**Product**
A push-along toy steam locomotive for O gauge track: a small tank engine, unpowered.

**Who it is for and why**
- Children from three years, who push it along toy rails or the floor and hang wagons on either end.
- Parents and grandparents who want a toy to keep. It should read at once as a steam tank engine.

**Business**
- 500 a year, from a small workshop.
- A premium toy: cost matters less than feel and long life, but tooling must suit the volume.

**Must fit**
- 32.0 to 32.4 mm track, with curves down to 300 mm radius.
- Coarse O gauge wheel standard: backs at least 28.0 mm apart; back to opposite flange face at most 29.5 mm; flange 1.3 to 1.5 mm deep and 0.75 to 1.5 mm wide; root radius 0.5 to 0.7 mm; wheel at least 4.4 mm wide.
- Our toy tunnels: at most 60 mm wide and 95 mm high.
- Storage tray: at most 180 mm long overall.
- Our wagons, of similar length, will copy this engine's couplings and buffers.

**Use**
- At most 250 g.
- Keeps rolling on the level with a push of 0.3 N or less, in dry winter rooms and damp summer ones.
- A child couples and uncouples wagons by hand. They stay coupled when pulled or pushed round the smallest curve.
- A damaged coupling can be replaced without harming the rest.

**Safety and strength**
- Nothing comes off under a 90 N pull on any part a child can grip.
- 67 N pressed down on a projecting coupling leaves no bend.
- A palm pressing on top with 50 N does no damage.
- No opening lets a 6 mm finger in 10 mm or deeper.
- Metal that a child can touch is unleaded, with a certificate.
- A fall from a table leaves no sharp or loose small parts.

The designer's answer:

**What the child does to it**

Rolling is the easy part. The hard loads are a 90 N tug on whatever sticks out, 67 N pressed on a coupling, and a 50 N palm on top. A locomotive is mostly things that stick out, so each needs a deep socket, a broad glue face or a screw.

At 500 a year, dies and moulds don't pay. I choose beech for the body: it is hard, glues well, and can be sawn, turned and routed from stock sections.

**One block or a stack**

I could cut the body from one block. That wastes more than half the wood, and the round boiler curves in under itself above the footplate, out of reach of a cutter from above. The grain would also run lengthwise everywhere, putting the buffers in end grain.

So I build a stack. A 113 x 42 x 4 mm footplate lies in the middle. Boiler, cab, sides and roof stand on it. Below it are two cross beams with their grain across the engine, a 17 mm spine between them, and a frame block between the wheels.

Widths build outward: boiler 28 mm, cab 29 mm so that the side boards clear the boiler, 39 mm over the 5 mm sides, 42 mm for the footplate, and 52 mm over the dummy cylinders.

Glued pieces slide while they are wet. A brass bush at each end therefore dowels beam, footplate and boiler or cab together. Two 3 x 40 mm screws clamp frame and spine from below. The spine gets a 0.2 mm gap at each end and the boiler one at the cab, so that they can't push the dowelled pieces apart.

**Wheels that obey the track**

Wooden wheels would match the body, but a flange at most 1.5 mm wide would have short grain and chip. I turn the wheels from unleaded C260 brass, which cuts less freely than leaded brass. They are 24 mm over the flange, 21.2 mm on the tread and 5 mm wide. The flange is 1.4 mm deep and 1.2 mm thick, and the tread is coned 1 in 20 so that the wheelset steers itself.

The axles are 4 mm C45 steel with shoulders 28.2 mm apart, and the wheels press up to them. Back to opposite flange face is 28.2 + 1.2 = 29.4 mm. The press seats are 3.03 mm in a reamed 3 mm bore, which leaves about 0.01 mm of grip at the worst limits.

For the load alone, bearing bushes are unnecessary. The palm puts about 41 N on the rear axle, and over 4 x 26 mm of beech that is 0.4 MPa. The frame's bores are 4.3 mm. Its 26 mm width and two 0.8 mm washers leave 28.2 - 26 - 1.6 = 0.6 mm of end play.

**Couplings that swing**

Magnets would be easy for a child, but a loose magnet is dangerous if swallowed. I use a flat steel strip with an eye and an upturned tongue, alike at both ends. The child drops the wagon's eye over the engine's tongue.

A fixed strip won't do. With an equal wagon on a 300 mm curve, the front strip must turn about atan(53/300) + asin(29/305) = 15.5 degrees, or 8 to 9 mm at the tongue. An 8 mm eye on a 4 mm tongue gives only 2 mm each way. So the strip swings on the bush's collar, 18 degrees each way, until it meets the cylinders' feet at the front or the frame's pocket at the rear. The collar leaves 0.6 mm of vertical play so that one strip can lie on another.

When the engine pushes, the eye's straight inner edge bears on the other tongue and keeps the buffer heads about 9.5 mm apart on straight track.

The 67 N press sizes the strip. The strip tips over the edge of its 9 mm washer, and a tail bears up on the beam 9.5 mm behind the pivot with 67 x 26.8/14 = 128 N. Beside the pivot hole, 128 N x 11 mm then bends a net 5.9 mm of 1.2 mm steel at about 1000 MPa. Soft steel would bend, so the C45 is laser cut, bent, then hardened and tempered to about 45 HRC, good for roughly 1300 MPa. The washer's screw carries both forces, 195 N, and more by prying, because they act at the washer's edge. The eye is only 5.8 mm long, which keeps a finger out.

One 3 x 30 mm screw holds each coupling. At the rear it is reached through a 10 mm hole in the frame.

**Things to grab**

Chimney and dome are turned pegs, glued 10 mm deep. A 90 N knock at the chimney's top bends it at about 40 MPa, well within beech along the grain. The brass buffers have 14 mm grooved shanks set in epoxy, with shoulders that take the thrust. Each cylinder has a foot under the front beam, glued over 14 x 12 mm and screwed, because a block glued only to the beam's end could peel off.

**Making and assembly**

Footplate, spine, beams and cab are sawn and drilled in jigs. Frame, sides, roof and cylinders are also routed. The boiler is turned, then its flat and sockets are milled. Screws and washers are bought, and a card band is wound on the chimney.

1. Glue the beams and bushes to the footplate, then cab and boiler, spine and frame. Drive the body screws while the glue is wet.
2. Glue and screw the cylinders. Add sides, roof, chimney and dome, then paint.
3. Add band, buffers and couplings.
4. Press one wheel on each axle, pass the axle through frame and washers, and press on the other.

**Check against the brief**

- Wheel standard: met at the drawn sizes. Backs 28.2 mm, back to flange face 29.4 mm, flange 1.4 x 1.2 mm, root radius 0.6 mm, width 5 mm. At 1.5 and 0.5 mm, flange depth and root radius would sit on their limits, and the lathe's scatter would put many wheels outside. In mid-band each has 0.1 mm to spare either way, and both are still gauged. Back to flange face has only 0.1 mm to spare, so the axle's shoulders and the flange still need close tolerances and a gauge.
- Size: met, at 162 mm long (limit 180), 52 mm wide (60) and 83.5 mm high (95).
- Mass: met on paper. About 180 cm³ of beech at 0.7 g/cm³ is 126 g, and metal adds about 95 g. That is some 220 g, above the 195 g I aimed for but under 250 g.
- Rolling: 2.2 N x 0.3 x 2/10.6 = 0.12 N, to be tested in damp. If the 26 mm frame swells 1 %, it takes 0.26 mm of the end play. With paint and planing scatter, as little as 0.1 mm may remain. Flat-sawn beech can swell 2 % and bind the wheels, so the frame must be quarter-sawn.
- 300 mm curve: swing met on paper with an equal wagon, 18 degrees against 15.5. Pushing is to be tested, and two engines nose to nose may lock buffers. Both must first be drawn out with the wheels' play in the track; if heads overlap, the buffers must shorten.
- Coupling by hand: not shown. The wagon must be lifted about 12 mm, which needs a trial with three-year-olds.
- Coupling replaceable: met, with one screw.
- 90 N pull: to be tested, cylinders first, then couplings. A pull at the very tip of a coupling's tongue puts about 90 x 12 = 1080 N·mm on the eye's two 1.5 mm webs, some 1500 MPa, so the strip will bend there and might crack. On paper the tongue stays on, as folding both webs right over takes about 1300 x 3 x 1.2²/4 = 1400 N·mm. Still, the webs must grow to 2 mm each, for 1080 x 6/(4 x 1.2²) = 1125 MPa.
- 67 N press: about 1000 MPa by hand, against roughly 1300 MPa; to be tested.
- 50 N palm: met when it lies across dome and roof, between the axles. The roof's middle is 15 mm behind the rear axle, so about 3 N there alone tips the engine back onto its frame. Moving the axle under the roof's middle would run the wheels into the rear beam, so I accept the tipping, as the brief asks only that nothing is damaged; a press there is still to be tested. The chimney stands 29 mm ahead of the front axle, so a press there tips the engine forward onto its cylinders; that is to be tested.
- Finger: met. The eye is only 5.8 mm long, and in the 10 mm hole the screw head stops a finger 7.6 mm in. Under the footplate a finger can reach the spine, 12.5 mm in from the edge, but that space is open below; only its last 4.5 mm, above the frame, is a slot.
- Unleaded metal: open until the certificates are in. The brass is C260, to be bought with one. I order the steel on the same terms: the C45, the screws and the washers each need a certificate, which for zinced parts covers the zinc too. A lot that comes without one goes back.
- Fall from a table: to be tested. A cylinder may split or a buffer bend. Against splitting, the cylinder's grain must run along its foot.
- Long life: open. The bare beech bores need a long rolling test, and bushes if they wear.
- Cost: not costed.

design.py (build123d, millimetres) builds the pieces and their assembly, and ends with product, the parts list, where each made piece names the folder of its shop programs. Its other words: bodies: what moves as one, the first standing still; joins: how the copies of a body hold; joints: a tree, each at 0 in the pose drawn; holds_by: the pair that keeps a setting, or hand, or load; stops: copies that meet at the end of a range; rolls: how it runs on the floor; order: each copy with the way it comes from, and how far; show: about six seconds of the product at work; along: threaded on before the wire is fixed; in_place: wound, tied or threaded where it sits; carries: the load of its use; yearly: how many are made in a year; spec: the ratings, loads, sizes and flows of such a product; tolerances: datums, sizes and fits that matter, by piece.

FILE: design.py
"""Push-along wooden 0-4-0 tank engine, O gauge. x runs rearward from the footplate's front edge."""
from math import asin, atan2, cos, degrees, hypot

from build123d import *


# Wheelsets, to the coarse O gauge standard
BACK_TO_BACK = 28.2
FLANGE_D, FLANGE_T, ROOT_R = 24, 1.2, 0.6
TREAD_D, TREAD_CONE, RIM_R = 21.2, 1 / 20, 0.5
WHEEL_W, WHEEL_BORE = 5, 3
BORE_CHAMFER = 0.25  # lead-in at the wheel's back
RECESS_D, HUB_D, RECESS_DEPTH = 17, 5, 1
AXLE_XS, AXLE_Z = (37.5, 81), FLANGE_D / 2
AXLE_L = BACK_TO_BACK + 2 * WHEEL_W
LEAD_L, LEAD_DROP = 0.5, 0.15  # taper that starts the wheel square
AXLE_D, SEAT_D, BEARING_D = 4, WHEEL_BORE + 0.03, 4.3  # journal, press seat, frame's bore
WASHER_D, WASHER_BORE, WASHER_T = 9, 4.3, 0.8  # thrust washers

# Underframe
PLATE_L, PLATE_W, PLATE_T, PLATE_Z = 113, 42, 4, 27.5
DECK_Z = PLATE_Z + PLATE_T
BEAM_L, BEAM_T = 20, 7.5
BEAM_Z = PLATE_Z - BEAM_T
FRONT_BEAM_X, REAR_BEAM_X = 6, PLATE_L - BEAM_L / 2
BUTT_GAP = 0.2  # glue line at the ends of spine and boiler, which lie between dowelled pieces
SPINE_X, SPINE_W = FRONT_BEAM_X + BEAM_L / 2 + BUTT_GAP, 17
SPINE_L = REAR_BEAM_X - BEAM_L / 2 - BUTT_GAP - SPINE_X
FRAME_X, FRAME_W, FRAME_H = 30, 26, 12.5  # front end and width
FRAME_L, FRAME_Z = PLATE_L - FRAME_X, BEAM_Z - FRAME_H
POCKET_L, POCKET_W, POCKET_DEPTH = 22, 15, 4  # room for the rear coupling
ACCESS_D = 10  # passes the rear coupling's screw and washer
CYLINDER_X, CYLINDER_Z = 5, 16.5
CYLINDER_L, CYLINDER_W, CYLINDER_H = 12, 10, 20
FOOT_Y, FOOT_T, FOOT_R, FOOT_SCREW_Y = 7, 5, 2.5, 11  # each cylinder's foot reaches in under the beam

# Boiler
BOILER_X, BOILER_D, NOSE_L, NOSE_R = -1, 28, 8, 4
BOILER_FLAT, SOCKET_DEPTH, GLUE_GAP = 1, 10, 0.1  # gluing flat and peg sockets
BOILER_Z = DECK_Z + BOILER_D / 2 - BOILER_FLAT
SOCKET_Z = BOILER_Z + BOILER_D / 2 - SOCKET_DEPTH
CHIMNEY_X, CHIMNEY_SOCKET, CHIMNEY_TOP_D, CHIMNEY_H, CHIMNEY_R = 8.5, 8.5, 9.5, SOCKET_DEPTH + 25, 1
BAND_AT, BAND_D, BAND_W, BAND_T = SOCKET_DEPTH + 9, 9, 5.5, 0.5
BAND_WRAP = 358  # butt seam on the far side
DOME_X, DOME_SOCKET, DOME_H, DOME_R = 50.5, 11.5, SOCKET_DEPTH + 16.5, 4.5

# Cab
CAB_X, CAB_L, CAB_W, CAB_H = 79.5, 31.5, BOILER_D + 1, 32.5
BOILER_L = CAB_X - BUTT_GAP - BOILER_X
SIDE_T, SIDE_EDGE_R, TANK_L, TANK_H = 5, 1.5, 19.5, 13.5
TANK_CORNER_R = 1.2  # the cutter's radius between tank and cab
ROOF_X, ROOF_L, ROOF_W, ROOF_EAVE, ROOF_H, ROOF_EDGE_R = 96, 35, 42, 3, 12, 1

# Buffers
BUFFER_Y, BUFFER_Z, BUFFER_L, BUFFER_D = 15, BEAM_Z + BEAM_T / 2, 12, 7
CONE_L, CONE_D, NECK_END, NECK_D = 5.7, 5.2, 9.6, 4.5
HEAD_FROM, HEAD_TO = 10.4, 11.3
SHANK_HOLE, SHANK_L, SHANK_CHAMFER = 3.5, 14, 0.3  # shank, set in epoxy
SHANK_D, SHANK_DEPTH = SHANK_HOLE - GLUE_GAP, SHANK_L + 1
GROOVES_AT, GROOVE_W, GROOVE_DEPTH = (8, 12), 1.5, 0.3  # they key the epoxy

# Couplings, alike at both ends, measured outward from their pivots
STRIP_T, BLEND_R = 1.2, 1.5
BOSS_W, TAIL_L, TAIL_W, TAIL_R = 12, 9.5, 8, 2  # the tail bears up on the beam when the tongue is pressed down
EYE_AT, EYE_D, EYE_BORE = 23, 11, 8
EYE_L, EYE_CORNER_R = 5.8, 1.5  # the eye's straight inner edge pushes the wagon's tongue, and keeps a finger out
BEND_AT, BEND_R, BEND_ANGLE = 29.5, 1.8, 100
TONGUE_W, TONGUE_L = 4, 9.5
ARM_TAPER = atan2((BOSS_W - TONGUE_W) / 2, EYE_AT)
# To each side, until the arm meets a cylinder's foot at the front and the pocket's mouth at the rear
FRONT_SWING, REAR_SWING = (degrees(ARM_TAPER + atan2(y, x) - asin(BOSS_W / 2 * cos(ARM_TAPER) / hypot(x, y))) for x, y in
                           ((FRONT_BEAM_X - CYLINDER_X + CYLINDER_L / 2, FOOT_Y), (BEAM_L / 2, POCKET_W / 2)))

# Pivot bushes: the spigot dowels beam, footplate and boiler or cab together, and the coupling swings on the collar
BUSH_HOLE, BUSH_BORE, BUSH_SOCKET, BUSH_CHAMFER = 5, 3.2, 3, 0.3
SPIGOT_D, SPIGOT_L = BUSH_HOLE - GLUE_GAP, BEAM_T + PLATE_T + BUSH_SOCKET - 0.5
PIVOT_PLAY = 0.6  # lets the wagon's coupling lie on top of the engine's
COLLAR_D, COLLAR_L, PIVOT_HOLE = 6, STRIP_T + PIVOT_PLAY, 6.3
RETAINER_D, RETAINER_T = 9, 1  # the washer that the screw clamps to the collar

# Screws from below, all driven tight: through the frame, the bushes and the cylinders' feet
SCREW_D, SCREW_PILOT, PILOT_DEPTH = 3, 2.1, 17.5
BODY_SCREW_XS, BODY_SCREW_L, BODY_HEAD_D, BODY_CLEAR = (DOME_X, 87), 40, 6, 3.5
HOOK_SCREW_L = 30
FOOT_SCREW_D, FOOT_SCREW_L, FOOT_CLEAR, FOOT_PILOT = 2, 12, 2.2, 1.4

# Holes for screws and bushes as (x, diameter) and (x, diameter, depth); the boiler's pilots vent its sockets
BODY_HOLES = [(x, BODY_CLEAR) for x in BODY_SCREW_XS]
PLATE_HOLES = BODY_HOLES + [(x, BUSH_HOLE) for x in (FRONT_BEAM_X, REAR_BEAM_X)]
BOILER_HOLES, CAB_HOLES = ([(pivot, BUSH_HOLE, BUSH_SOCKET), (pivot, SCREW_PILOT, PILOT_DEPTH), (x, SCREW_PILOT, PILOT_DEPTH)]
                           for pivot, x in zip((FRONT_BEAM_X, REAR_BEAM_X), BODY_SCREW_XS))
SOCKETS = [(CHIMNEY_X, CHIMNEY_SOCKET), (DOME_X, DOME_SOCKET)]
FOOT_PILOTS = [(FRONT_BEAM_X - CYLINDER_X, y) for y in (-FOOT_SCREW_Y, FOOT_SCREW_Y)]

FROM_FRONT = (Align.MIN, Align.CENTER, Align.MIN)
STANDING = (Align.CENTER, Align.CENTER, Align.MIN)
HANGING = (Align.CENTER, Align.CENTER, Align.MAX)


def corner(sketch, point):
    """The sketch's vertex nearest to a point."""
    return sketch.vertices().sort_by_distance(point)[0]


def make_footplate():
    with BuildPart() as plate:
        Box(PLATE_L, PLATE_W, PLATE_T, align=FROM_FRONT)
        for x, d in PLATE_HOLES:
            with Locations((x, 0)):
                Hole(d / 2)
    return plate.part


def make_spine():
    """Narrow strip from beam to beam, which leaves room for the wheels."""
    with BuildPart() as spine:
        Box(SPINE_L, SPINE_W, BEAM_T, align=FROM_FRONT)
        with Locations([(x - SPINE_X, 0) for x in BODY_SCREW_XS]):
            Hole(BODY_CLEAR / 2)
    return spine.part


def make_beam():
    """Buffer beam with its buffer face toward +x; the grain runs across the engine."""
    with BuildPart() as beam:
        Box(BEAM_L, PLATE_W, BEAM_T, align=STANDING)
        Hole(BUSH_HOLE / 2)
        with Locations(FOOT_PILOTS):  # one jig drills both beams; at the rear the frame covers these
            Hole(FOOT_PILOT / 2)
        with Locations(Plane.YZ.offset(BEAM_L / 2)):
            with Locations([(y, BUFFER_Z - BEAM_Z) for y in (-BUFFER_Y, BUFFER_Y)]):
                Hole(SHANK_HOLE / 2, SHANK_DEPTH)
    return beam.part


def make_frame():
    with BuildPart() as frame:
        Box(FRAME_L, FRAME_W, FRAME_H, align=FROM_FRONT)
        with Locations(Plane.XZ):
            with Locations([(x - FRAME_X, AXLE_Z - FRAME_Z) for x in AXLE_XS]):
                Hole(BEARING_D / 2)
        with Locations([Location((x - FRAME_X, 0, 0), (180, 0, 0)) for x in BODY_SCREW_XS]):
            CounterSinkHole(BODY_CLEAR / 2, BODY_HEAD_D / 2, counter_sink_angle=90)
        with BuildSketch(Plane.XY.offset(FRAME_H)):
            with Locations((FRAME_L, 0)):
                SlotOverall(2 * POCKET_L, POCKET_W)
        extrude(amount=-POCKET_DEPTH, mode=Mode.SUBTRACT)
        with Locations((REAR_BEAM_X - FRAME_X, 0)):
            Hole(ACCESS_D / 2)
    return frame.part


def cylinder_section():
    """An oval, rebated for the end of the front beam, with its foot toward +x."""
    ledge = BEAM_Z - CYLINDER_Z
    with BuildSketch() as section:
        SlotOverall(CYLINDER_H, CYLINDER_W, rotation=90)
        with Locations((0, ledge)):
            Rectangle(CYLINDER_W, CYLINDER_H, align=Align.MIN, mode=Mode.SUBTRACT)
            Rectangle(PLATE_W / 2 - FOOT_Y, FOOT_T, align=(Align.MIN, Align.MAX))
        fillet(corner(section, (CYLINDER_W / 2, ledge - FOOT_T)), FOOT_R)
    return section.sketch


def make_cylinder():
    with BuildPart() as cylinder:
        extrude(Plane.YZ * cylinder_section(), CYLINDER_L / 2, both=True)
        with Locations((0, PLATE_W / 2 - FOOT_SCREW_Y)):
            Hole(FOOT_CLEAR / 2)
    return cylinder.part


def boiler_section():
    """The barrel starts at x = 0, behind a blunt conical nose."""
    r = BOILER_D / 2
    with BuildSketch() as section:
        Polygon((-NOSE_L, 0), (0, -r), (BOILER_L, -r), (BOILER_L, r), (0, r), align=None)
        fillet(corner(section, (-NOSE_L, 0)), NOSE_R)
        split(bisect_by=Plane.ZX)
    return section.sketch


def make_boiler():
    with BuildPart() as boiler:
        revolve(boiler_section().face(), Axis.X)
        split(bisect_by=Plane.XY.offset(DECK_Z - BOILER_Z))
        for x, d in SOCKETS:
            with Locations((x - BOILER_X, 0, BOILER_D / 2)):
                Hole(d / 2, SOCKET_DEPTH)
        for x, d, depth in BOILER_HOLES:
            with Locations(Location((x - BOILER_X, 0, DECK_Z - BOILER_Z), (180, 0, 0))):
                Hole(d / 2, depth)
    return boiler.part


def chimney_section():
    # The taper has a straight foot in the socket and a straight seat under the band
    foot, seat, top = (CHIMNEY_SOCKET - GLUE_GAP) / 2, BAND_D / 2, CHIMNEY_TOP_D / 2
    with BuildSketch() as section:
        Polygon((0, 0), (CHIMNEY_H, 0), (CHIMNEY_H, top), (BAND_AT + BAND_W, seat), (BAND_AT, seat),
                (SOCKET_DEPTH, foot), (0, foot), align=None)
        fillet(corner(section, (CHIMNEY_H, top)), CHIMNEY_R)
    return section.sketch


def make_chimney():
    with BuildPart() as chimney:
        revolve(chimney_section().face(), Axis.X)
    return chimney.part


def make_band():
    with BuildPart() as band:
        with BuildSketch(Plane.XZ):
            with Locations((BAND_D / 2, 0)):
                Rectangle(BAND_T, BAND_W, align=Align.MIN)
        revolve(axis=Axis.Z, revolution_arc=BAND_WRAP)
    return band.part


def dome_section():
    r = (DOME_SOCKET - GLUE_GAP) / 2
    with BuildSketch() as section:
        Rectangle(DOME_H, r, align=Align.MIN)
        fillet(corner(section, (DOME_H, r)), DOME_R)
    return section.sketch


def make_dome():
    with BuildPart() as dome:
        revolve(dome_section().face(), Axis.X)
    return dome.part


def make_cab():
    # A solid block between the two sides
    with BuildPart() as cab:
        Box(CAB_L, CAB_W, CAB_H, align=FROM_FRONT)
        for x, d, depth in CAB_HOLES:
            with Locations(Location((x - CAB_X, 0, 0), (180, 0, 0))):
                Hole(d / 2, depth)
        with Locations((REAR_BEAM_X - CAB_X, 0, BUSH_SOCKET)):  # the drill's point
            Cone(BUSH_HOLE / 2, 0, 0.3 * BUSH_HOLE, align=STANDING, mode=Mode.SUBTRACT)
    return cab.part


def side_outline():
    """Cab side and water tank in one board, lying flat."""
    with BuildSketch() as outline:
        Rectangle(CAB_L, CAB_H, align=Align.MIN)
        Rectangle(TANK_L, TANK_H, align=(Align.MAX, Align.MIN))
        fillet(corner(outline, (0, TANK_H)), TANK_CORNER_R)
    return outline.sketch


def make_side():
    """The rear edge is rounded on both faces, so that one board serves either side."""
    with BuildPart() as side:
        extrude(side_outline(), SIDE_T)
        fillet(side.edges().filter_by(Axis.Y).group_by(Axis.X)[-1], SIDE_EDGE_R)
    return side.part


def make_roof():
    half = ROOF_W / 2
    with BuildPart() as roof:
        with BuildSketch(Plane.YZ):
            with BuildLine():
                Polyline((-half, ROOF_EAVE), (-half, 0), (half, 0), (half, ROOF_EAVE))
                ThreePointArc((half, ROOF_EAVE), (0, ROOF_H), (-half, ROOF_EAVE))
            make_face()
        extrude(amount=ROOF_L / 2, both=True)
        fillet(roof.edges().filter_by(GeomType.CIRCLE), ROOF_EDGE_R)
    return roof.part


def wheel_section():
    """From the back (x = 0) to the face, without bore and recess."""
    root = (FLANGE_T, TREAD_D / 2)
    rim = (WHEEL_W, TREAD_D / 2 - TREAD_CONE * (WHEEL_W - FLANGE_T))
    crest, shoulder = (FLANGE_T / 2, FLANGE_D / 2), (FLANGE_D - FLANGE_T) / 2
    with BuildSketch() as section:
        with BuildLine():
            Polyline((0, shoulder), (0, 0), (WHEEL_W, 0), rim, root, (FLANGE_T, shoulder))
            ThreePointArc((FLANGE_T, shoulder), crest, (0, shoulder))
        make_face()
        fillet(corner(section, root), ROOT_R)
        fillet(corner(section, rim), RIM_R)
    return section.sketch


def make_wheel():
    with BuildPart() as wheel:
        revolve(wheel_section().face(), Axis.X)
        with BuildSketch():
            with Locations((WHEEL_W, (RECESS_D + HUB_D) / 4)):
                SlotOverall((RECESS_D - HUB_D) / 2, 2 * RECESS_DEPTH, rotation=90)
        revolve(axis=Axis.X, mode=Mode.SUBTRACT)
        with Locations(Plane.YZ):
            Hole(WHEEL_BORE / 2)
        chamfer(wheel.edges().group_by(Axis.X)[0].sort_by(SortBy.RADIUS)[0], BORE_CHAMFER)
    return wheel.part


def axle_section():
    """The wheels are pressed up to the journal's shoulders, which set their spacing."""
    end, shoulder, seat = AXLE_L / 2, BACK_TO_BACK / 2, SEAT_D / 2
    with BuildSketch() as section:
        Polygon((0, 0), (end, 0), (end, seat - LEAD_DROP), (end - LEAD_L, seat), (shoulder, seat), (shoulder, AXLE_D / 2),
                (0, AXLE_D / 2), align=None)
        mirror(about=Plane.YZ)
    return section.sketch


def make_axle():
    with BuildPart() as axle:
        revolve(axle_section().face(), Axis.X)
    return axle.part


def buffer_section():
    """From the shank's tip, past the shoulder (x = 0), to the domed head."""
    shank, full, neck, step = SHANK_D / 2, BUFFER_D / 2, NECK_D / 2, (CONE_D - NECK_D) / 2
    with BuildSketch() as section:
        with BuildLine():
            Polyline((BUFFER_L, 0), (-SHANK_L, 0), (-SHANK_L, shank), (0, shank), (0, full), (CONE_L, CONE_D / 2),
                     (CONE_L + step, neck), (NECK_END, neck), (HEAD_FROM, full), (HEAD_TO, full))
            TangentArc((BUFFER_L, 0), (HEAD_TO, full), tangent=(0, 1))
        make_face()
        chamfer(corner(section, (-SHANK_L, shank)), SHANK_CHAMFER)
    return section.sketch


def make_buffer():
    with BuildPart() as buffer:
        revolve(buffer_section().face(), Axis.X)
        with BuildSketch():
            with Locations([(-x, SHANK_D / 2) for x in GROOVES_AT]):
                Rectangle(GROOVE_W, 2 * GROOVE_DEPTH, align=(Align.MIN, Align.CENTER))
        revolve(axis=Axis.X, mode=Mode.SUBTRACT)
    return buffer.part


def coupling_outline(end):
    """The flat strip from its tail to x = end: pivot boss, tapered arm, eye and neck."""
    with BuildSketch() as opening:
        with Locations((EYE_AT, 0)):
            Circle(EYE_BORE / 2)
        split(bisect_by=Plane.YZ.offset(EYE_AT + EYE_BORE / 2 - EYE_L))
        fillet(opening.vertices().group_by(Axis.X)[0], EYE_CORNER_R)
    edge = [(-TAIL_L, TAIL_W / 2), (0, BOSS_W / 2), (EYE_AT, TONGUE_W / 2), (end, TONGUE_W / 2)]
    with BuildSketch() as flat:
        Polygon(*[(x, -y) for x, y in edge], *reversed(edge), align=None)
        fillet(flat.vertices().group_by(Axis.X)[1], BOSS_W / 2)
        fillet(flat.vertices().group_by(Axis.X)[0], TAIL_R)
        with Locations((EYE_AT, 0)):
            Circle(EYE_D / 2)
        fillet(flat.vertices().filter_by_position(Axis.X, EYE_AT - EYE_D / 2, EYE_AT + EYE_D / 2), BLEND_R)
        Circle(PIVOT_HOLE / 2, mode=Mode.SUBTRACT)
        add(opening.sketch, mode=Mode.SUBTRACT)
    return flat.sketch


def make_coupling():
    """The wagon's eye drops over the tongue, which leans inward to keep it on."""
    bend_axis = Axis((BEND_AT, 0, STRIP_T + BEND_R), (0, -1, 0))
    tongue_plane = Pos(bend_axis.position) * Rot(Y=-BEND_ANGLE) * Pos(Z=-STRIP_T - BEND_R)
    with BuildPart() as coupling:
        extrude(coupling_outline(BEND_AT), STRIP_T)
        revolve(coupling.faces().sort_by(Axis.X)[-1], bend_axis, BEND_ANGLE)
        with BuildSketch(tongue_plane):
            Rectangle(TONGUE_L - TONGUE_W / 2, TONGUE_W, align=(Align.MIN, Align.CENTER))
            with Locations((TONGUE_L - TONGUE_W / 2, 0)):
                Circle(TONGUE_W / 2)
        extrude(amount=STRIP_T)
    return coupling.part


def make_pivot_bush():
    with BuildPart() as bush:
        Cylinder(SPIGOT_D / 2, SPIGOT_L, align=STANDING)
        chamfer(bush.edges().sort_by(Axis.Z)[-1], BUSH_CHAMFER)
        Cylinder(COLLAR_D / 2, COLLAR_L, align=HANGING)
        Hole(BUSH_BORE / 2)
    return bush.part


def plain_washer(d, bore, t):
    with BuildPart() as washer:
        Cylinder(d / 2, t, align=STANDING)
        Hole(bore / 2)
    return washer.part


def make_washer():
    return plain_washer(WASHER_D, WASHER_BORE, WASHER_T)


def make_coupling_washer():
    return plain_washer(RETAINER_D, BUSH_BORE, RETAINER_T)


def make_body_screw():
    with BuildPart() as screw:
        Cylinder(SCREW_D / 2, BODY_SCREW_L, align=HANGING)
        Cone(SCREW_D / 2, BODY_HEAD_D / 2, (BODY_HEAD_D - SCREW_D) / 2, align=HANGING)
        Box(BODY_HEAD_D, 0.8, 0.7, align=HANGING, mode=Mode.SUBTRACT)
    return screw.part


def round_head_screw(d, length):
    """Slotted wood screw to DIN 96: the head is 2 d across and 0.7 d high."""
    with BuildPart() as screw:
        Cylinder(d, 0.7 * d, align=STANDING)
        fillet(screw.edges().sort_by(Axis.Z)[-1], d / 2)
        with Locations((0, 0, 0.7 * d)):
            Box(2 * d, d / 4, 0.4 * d, align=HANGING, mode=Mode.SUBTRACT)
        Cylinder(d / 2, length, align=HANGING)
    return screw.part


def make_coupling_screw():
    return round_head_screw(SCREW_D, HOOK_SCREW_L)


def make_cylinder_screw():
    return round_head_screw(FOOT_SCREW_D, FOOT_SCREW_L)

if __name__ == "__main__":
    beam, cylinder, side, wheel, axle = make_beam(), make_cylinder(), make_side(), make_wheel(), make_axle()
    buffer, coupling, bush = make_buffer(), make_coupling(), make_pivot_bush()
    washer, coupling_washer = make_washer(), make_coupling_washer()
    body_screw, coupling_screw, cylinder_screw = make_body_screw(), make_coupling_screw(), make_cylinder_screw()
    ends = [Location((FRONT_BEAM_X, 0, BEAM_Z), (0, 0, 180)), Location((REAR_BEAM_X, 0, BEAM_Z))]
    hubs = [Location((x, 0, AXLE_Z), (0, 0, turn)) for x in AXLE_XS for turn in (-90, 90)]
    assembly = Compound(children=[
        Location((0, 0, PLATE_Z)) * make_footplate(),  # Footplate-1
        Location((SPINE_X, 0, BEAM_Z)) * make_spine(),  # Spine-1
        *[end * beam for end in ends],  # Beam
        Location((FRAME_X, 0, FRAME_Z)) * make_frame(),  # Frame-1
        Location((CYLINDER_X, -PLATE_W / 2, CYLINDER_Z)) * cylinder,  # Cylinder-1
        Location((CYLINDER_X, PLATE_W / 2, CYLINDER_Z), (0, 0, 180)) * cylinder,  # Cylinder-2
        *[Location((CYLINDER_X, y, BEAM_Z - FOOT_T), (180, 0, 0)) * cylinder_screw for _, y in FOOT_PILOTS],  # Cylinder screw
        Location((BOILER_X, 0, BOILER_Z)) * make_boiler(),  # Boiler-1
        Location((CHIMNEY_X, 0, SOCKET_Z), (0, -90, 0)) * make_chimney(),  # Chimney-1
        Location((CHIMNEY_X, 0, SOCKET_Z + BAND_AT), (0, 0, 90)) * make_band(),  # Chimney band-1
        Location((DOME_X, 0, SOCKET_Z), (0, -90, 0)) * make_dome(),  # Dome-1
        Location((CAB_X, 0, DECK_Z)) * make_cab(),  # Cab-1
        *[Location((CAB_X, y, DECK_Z), (90, 0, 0)) * side for y in (-CAB_W / 2, CAB_W / 2 + SIDE_T)],  # Side
        Location((ROOF_X, 0, DECK_Z + CAB_H)) * make_roof(),  # Roof-1
        *[Location((x, 0, AXLE_Z), (0, 0, 90)) * axle for x in AXLE_XS],  # Axle
        *[hub * Pos(X=BACK_TO_BACK / 2) * wheel for hub in hubs],  # Wheel
        *[hub * Pos(X=FRAME_W / 2) * Rot(Y=90) * washer for hub in hubs],  # Washer
        *[end * Pos(BEAM_L / 2, y, BUFFER_Z - BEAM_Z) * buffer for end in ends for y in (-BUFFER_Y, BUFFER_Y)],  # Buffer
        *[end * bush for end in ends],  # Pivot bush
        *[end * Pos(Z=-COLLAR_L) * coupling for end in ends],  # Coupling
        *[end * Pos(Z=-COLLAR_L - RETAINER_T) * coupling_washer for end in ends],  # Coupling washer
        *[end * Pos(Z=-COLLAR_L - RETAINER_T) * Rot(X=180) * coupling_screw for end in ends],  # Coupling screw
        *[Location((x, 0, FRAME_Z), (180, 0, 0)) * body_screw for x in BODY_SCREW_XS],  # Body screw
    ])

UP, DOWN, FRONT, REAR, NEAR, FAR = [0, 0, 1], [0, 0, -1], [-1, 0, 0], [1, 0, 0], [0, -1, 0], [0, 1, 0]
WOODEN = ["Footplate", "Spine", "Beam", "Frame", "Cylinder", "Boiler", "Chimney", "Dome", "Cab", "Side", "Roof"]
COUPLINGS = [("front", FRONT_BEAM_X, FRONT_SWING), ("rear", REAR_BEAM_X, REAR_SWING)]


def put(copies, way, travel):
    return {"put": copies, "from": way, "travel": travel}


def bought_screw(d, length):
    return {"bought": f"round-head wood screw DIN 96 {d}x{length}", "material": "cold-heading steel C10C", "finish": "zinc steel",
            "threads": [{"male": True, "d": d, "pitch": -0.45 * d, "from": [0, 0, -0.4 * length], "to": [0, 0, -length]}]}


def wheelset_steps(n):
    """The far wheel is pressed on first, the near one once the axle is through the frame."""
    near, far = 2 * n - 1, 2 * n
    return [{"group": f"wheelset {n}", "steps": [{"put": [f"Axle-{n}"]}, put([f"Wheel-{far}"], FAR, 10),
                                                 put([f"Washer-{far}"], NEAR, 40)]},
            put([f"@wheelset {n}"], FAR, 50), put([f"Washer-{near}"], NEAR, 15), put([f"Wheel-{near}"], NEAR, 15)]


product = {
    "name": "Wooden toy tank engine, O gauge",
    "yearly": 500,
    "pieces": {
        **{name: {"folder": name.lower(), "material": "beech", "finish": "#1b191d paint"} for name in WOODEN},
        "Chimney band": {"folder": "band", "material": "card", "finish": "#e0503c paint"},
        # Unleaded brass, as a toy needs
        "Wheel": {"folder": "wheel", "material": "brass C260", "finish": "brass"},
        "Buffer": {"folder": "buffer", "material": "brass C260", "finish": "brass"},
        "Pivot bush": {"folder": "bush", "material": "brass C260", "finish": "brass"},
        "Axle": {"folder": "axle", "material": "steel C45", "finish": "steel"},
        "Coupling": {"folder": "coupling", "material": "steel C45", "finish": "blackened steel"},
        "Washer": {"bought": f"ISO7089 M{AXLE_D}"},
        "Coupling washer": {"bought": f"heavy washer DIN 7349 M{SCREW_D}", "material": "steel DC01", "finish": "zinc steel"},
        "Body screw": {"bought": f"WOOD {SCREW_D}x{BODY_SCREW_L}"},
        "Coupling screw": bought_screw(SCREW_D, HOOK_SCREW_L),
        "Cylinder screw": bought_screw(FOOT_SCREW_D, FOOT_SCREW_L),
    },
    "bodies": {"body": ["Frame-1"], "front coupling": ["Coupling-1"], "rear coupling": ["Coupling-2"],
               "front wheelset": ["Axle-1", "Wheel-1", "Wheel-2"],
               "rear wheelset": ["Axle-2", "Wheel-3", "Wheel-4"]},
    "joins": [
        *[[copy, "Footplate-1", "glue"] for copy in ("Spine-1", "Beam-1", "Beam-2", "Boiler-1", "Cab-1", "Side-1", "Side-2")],
        *[[copy, "Cab-1", "glue"] for copy in ("Boiler-1", "Side-1", "Side-2", "Roof-1")],
        ["Frame-1", "Spine-1", "glue"], ["Frame-1", "Beam-2", "glue"],
        ["Roof-1", "Side-1", "glue"], ["Roof-1", "Side-2", "glue"],
        ["Cylinder-1", "Beam-1", "glue"], ["Cylinder-2", "Beam-1", "glue"],
        *[[f"Pivot bush-{n}", copy, "glue"] for n, top in ((1, "Boiler-1"), (2, "Cab-1")) for copy in (f"Beam-{n}", "Footplate-1", top)],
        ["Chimney-1", "Boiler-1", "glue"], ["Dome-1", "Boiler-1", "glue"], ["Chimney band-1", "Chimney-1", "glue"],
        *[[f"Buffer-{n}", f"Beam-{(n + 1) // 2}", "glue"] for n in (1, 2, 3, 4)],
        *[[f"Wheel-{n}", f"Axle-{(n + 1) // 2}", "press"] for n in (1, 2, 3, 4)],
    ],
    "joints": [
        *[{"name": f"{end} axle", "type": "hinge", "on": "body", "moves": f"{end} wheelset",
           "at": [x, 0, AXLE_Z], "axis": FAR} for end, x in zip(("front", "rear"), AXLE_XS)],
        *[{"name": f"{end} swing", "type": "hinge", "on": "body", "moves": f"{end} coupling", "at": [x, 0, BEAM_Z],
           "axis": UP, "range": [-swing, swing], "holds_by": "load"} for end, x, swing in COUPLINGS],  # the wagon swings it
    ],
    "stops": [
        {"joint": "front swing", "at": FRONT_SWING, "between": ["Coupling-1", "Cylinder-1"]},
        {"joint": "front swing", "at": -FRONT_SWING, "between": ["Coupling-1", "Cylinder-2"]},
        *[{"joint": "rear swing", "at": at, "between": ["Coupling-2", "Frame-1"]} for at in (-REAR_SWING, REAR_SWING)],
    ],
    # On the floor it runs on its flanges, on rails on its treads
    "rolls": {"along": FRONT, "wheels": [["front axle", "Wheel-1"], ["rear axle", "Wheel-3"]]},
    "order": [
        # One glue-up: the bushes place beams, boiler and cab, and the body screws place and clamp spine and frame
        {"put": ["Footplate-1"]},
        put(["Beam-1", "Beam-2"], DOWN, 15), put(["Pivot bush-1", "Pivot bush-2"], DOWN, 20),
        put(["Cab-1"], UP, 20), put(["Boiler-1"], UP, 40),
        put(["Spine-1"], DOWN, 15), put(["Frame-1"], DOWN, 20), put(["Body screw-1", "Body screw-2"], DOWN, 45),
        put(["Cylinder-1", "Cylinder-2"], DOWN, 15), put(["Cylinder screw-1", "Cylinder screw-2"], DOWN, 20),
        put(["Side-1"], NEAR, 15), put(["Side-2"], FAR, 15), put(["Roof-1"], UP, 15), put(["Chimney-1", "Dome-1"], UP, 20),
        # The rest goes on the painted body
        {"put": ["Chimney band-1"], "in_place": "wound"},
        put(["Buffer-1", "Buffer-2"], FRONT, 25), put(["Buffer-3", "Buffer-4"], REAR, 25),
        put(["Coupling-1"], DOWN, 30), {"put": ["Coupling-2"], "path": [[0, 0, -1.7], [30, 0, 0]]},
        put(["Coupling washer-1", "Coupling washer-2"], DOWN, 20), put(["Coupling screw-1", "Coupling screw-2"], DOWN, 45),
        *wheelset_steps(1), *wheelset_steps(2),
    ],
    "show": [{"move": {"roll": 160}, "seconds": 2.5},
             *[{"move": {"front swing": a, "rear swing": -a}, "seconds": 0.5} for a in (18, -18, 0)],
             {"move": {"roll": 0}, "seconds": 2.5}],
    # The seats' band lies evenly about their size, so that each wheel grips at both limits of its reamed bore
    "tolerances": {"Axle": {"features": [{"at": [end * (AXLE_L - WHEEL_W) / 2, 0, SEAT_D / 2], "size": "js8"} for end in (-1, 1)]}},
    # A child's palm lies on dome and roof, which are level. The roof overhangs the rear axle: 3 N on it alone sits the engine back
    "carries": [{"on": ["Dome-1", "Roof-1"], "newtons": 50}],
    "spec": {"size": [160, None, 85], "grams": 195,
             "loads": [*[{"on": copy, "newtons": 90, "way": way} for copy, way in  # a child's tug, and knocks from the side
                         (("Wheel-1", NEAR), ("Buffer-1", FRONT), ("Coupling-1", FRONT), ("Coupling-2", REAR), ("Chimney-1", UP),
                          ("Buffer-3", NEAR), ("Chimney-1", FAR), ("Dome-1", FAR), ("Cylinder-1", NEAR), ("Cylinder-2", NEAR))],
                       *[{"on": copy, "newtons": 67, "way": DOWN, "at": [x, 0, BEAM_Z]} for copy, x in  # the toy test, on a tongue
                         (("Coupling-1", FRONT_BEAM_X - BEND_AT - BEND_R), ("Coupling-2", REAR_BEAM_X + BEND_AT + BEND_R))]]},
}
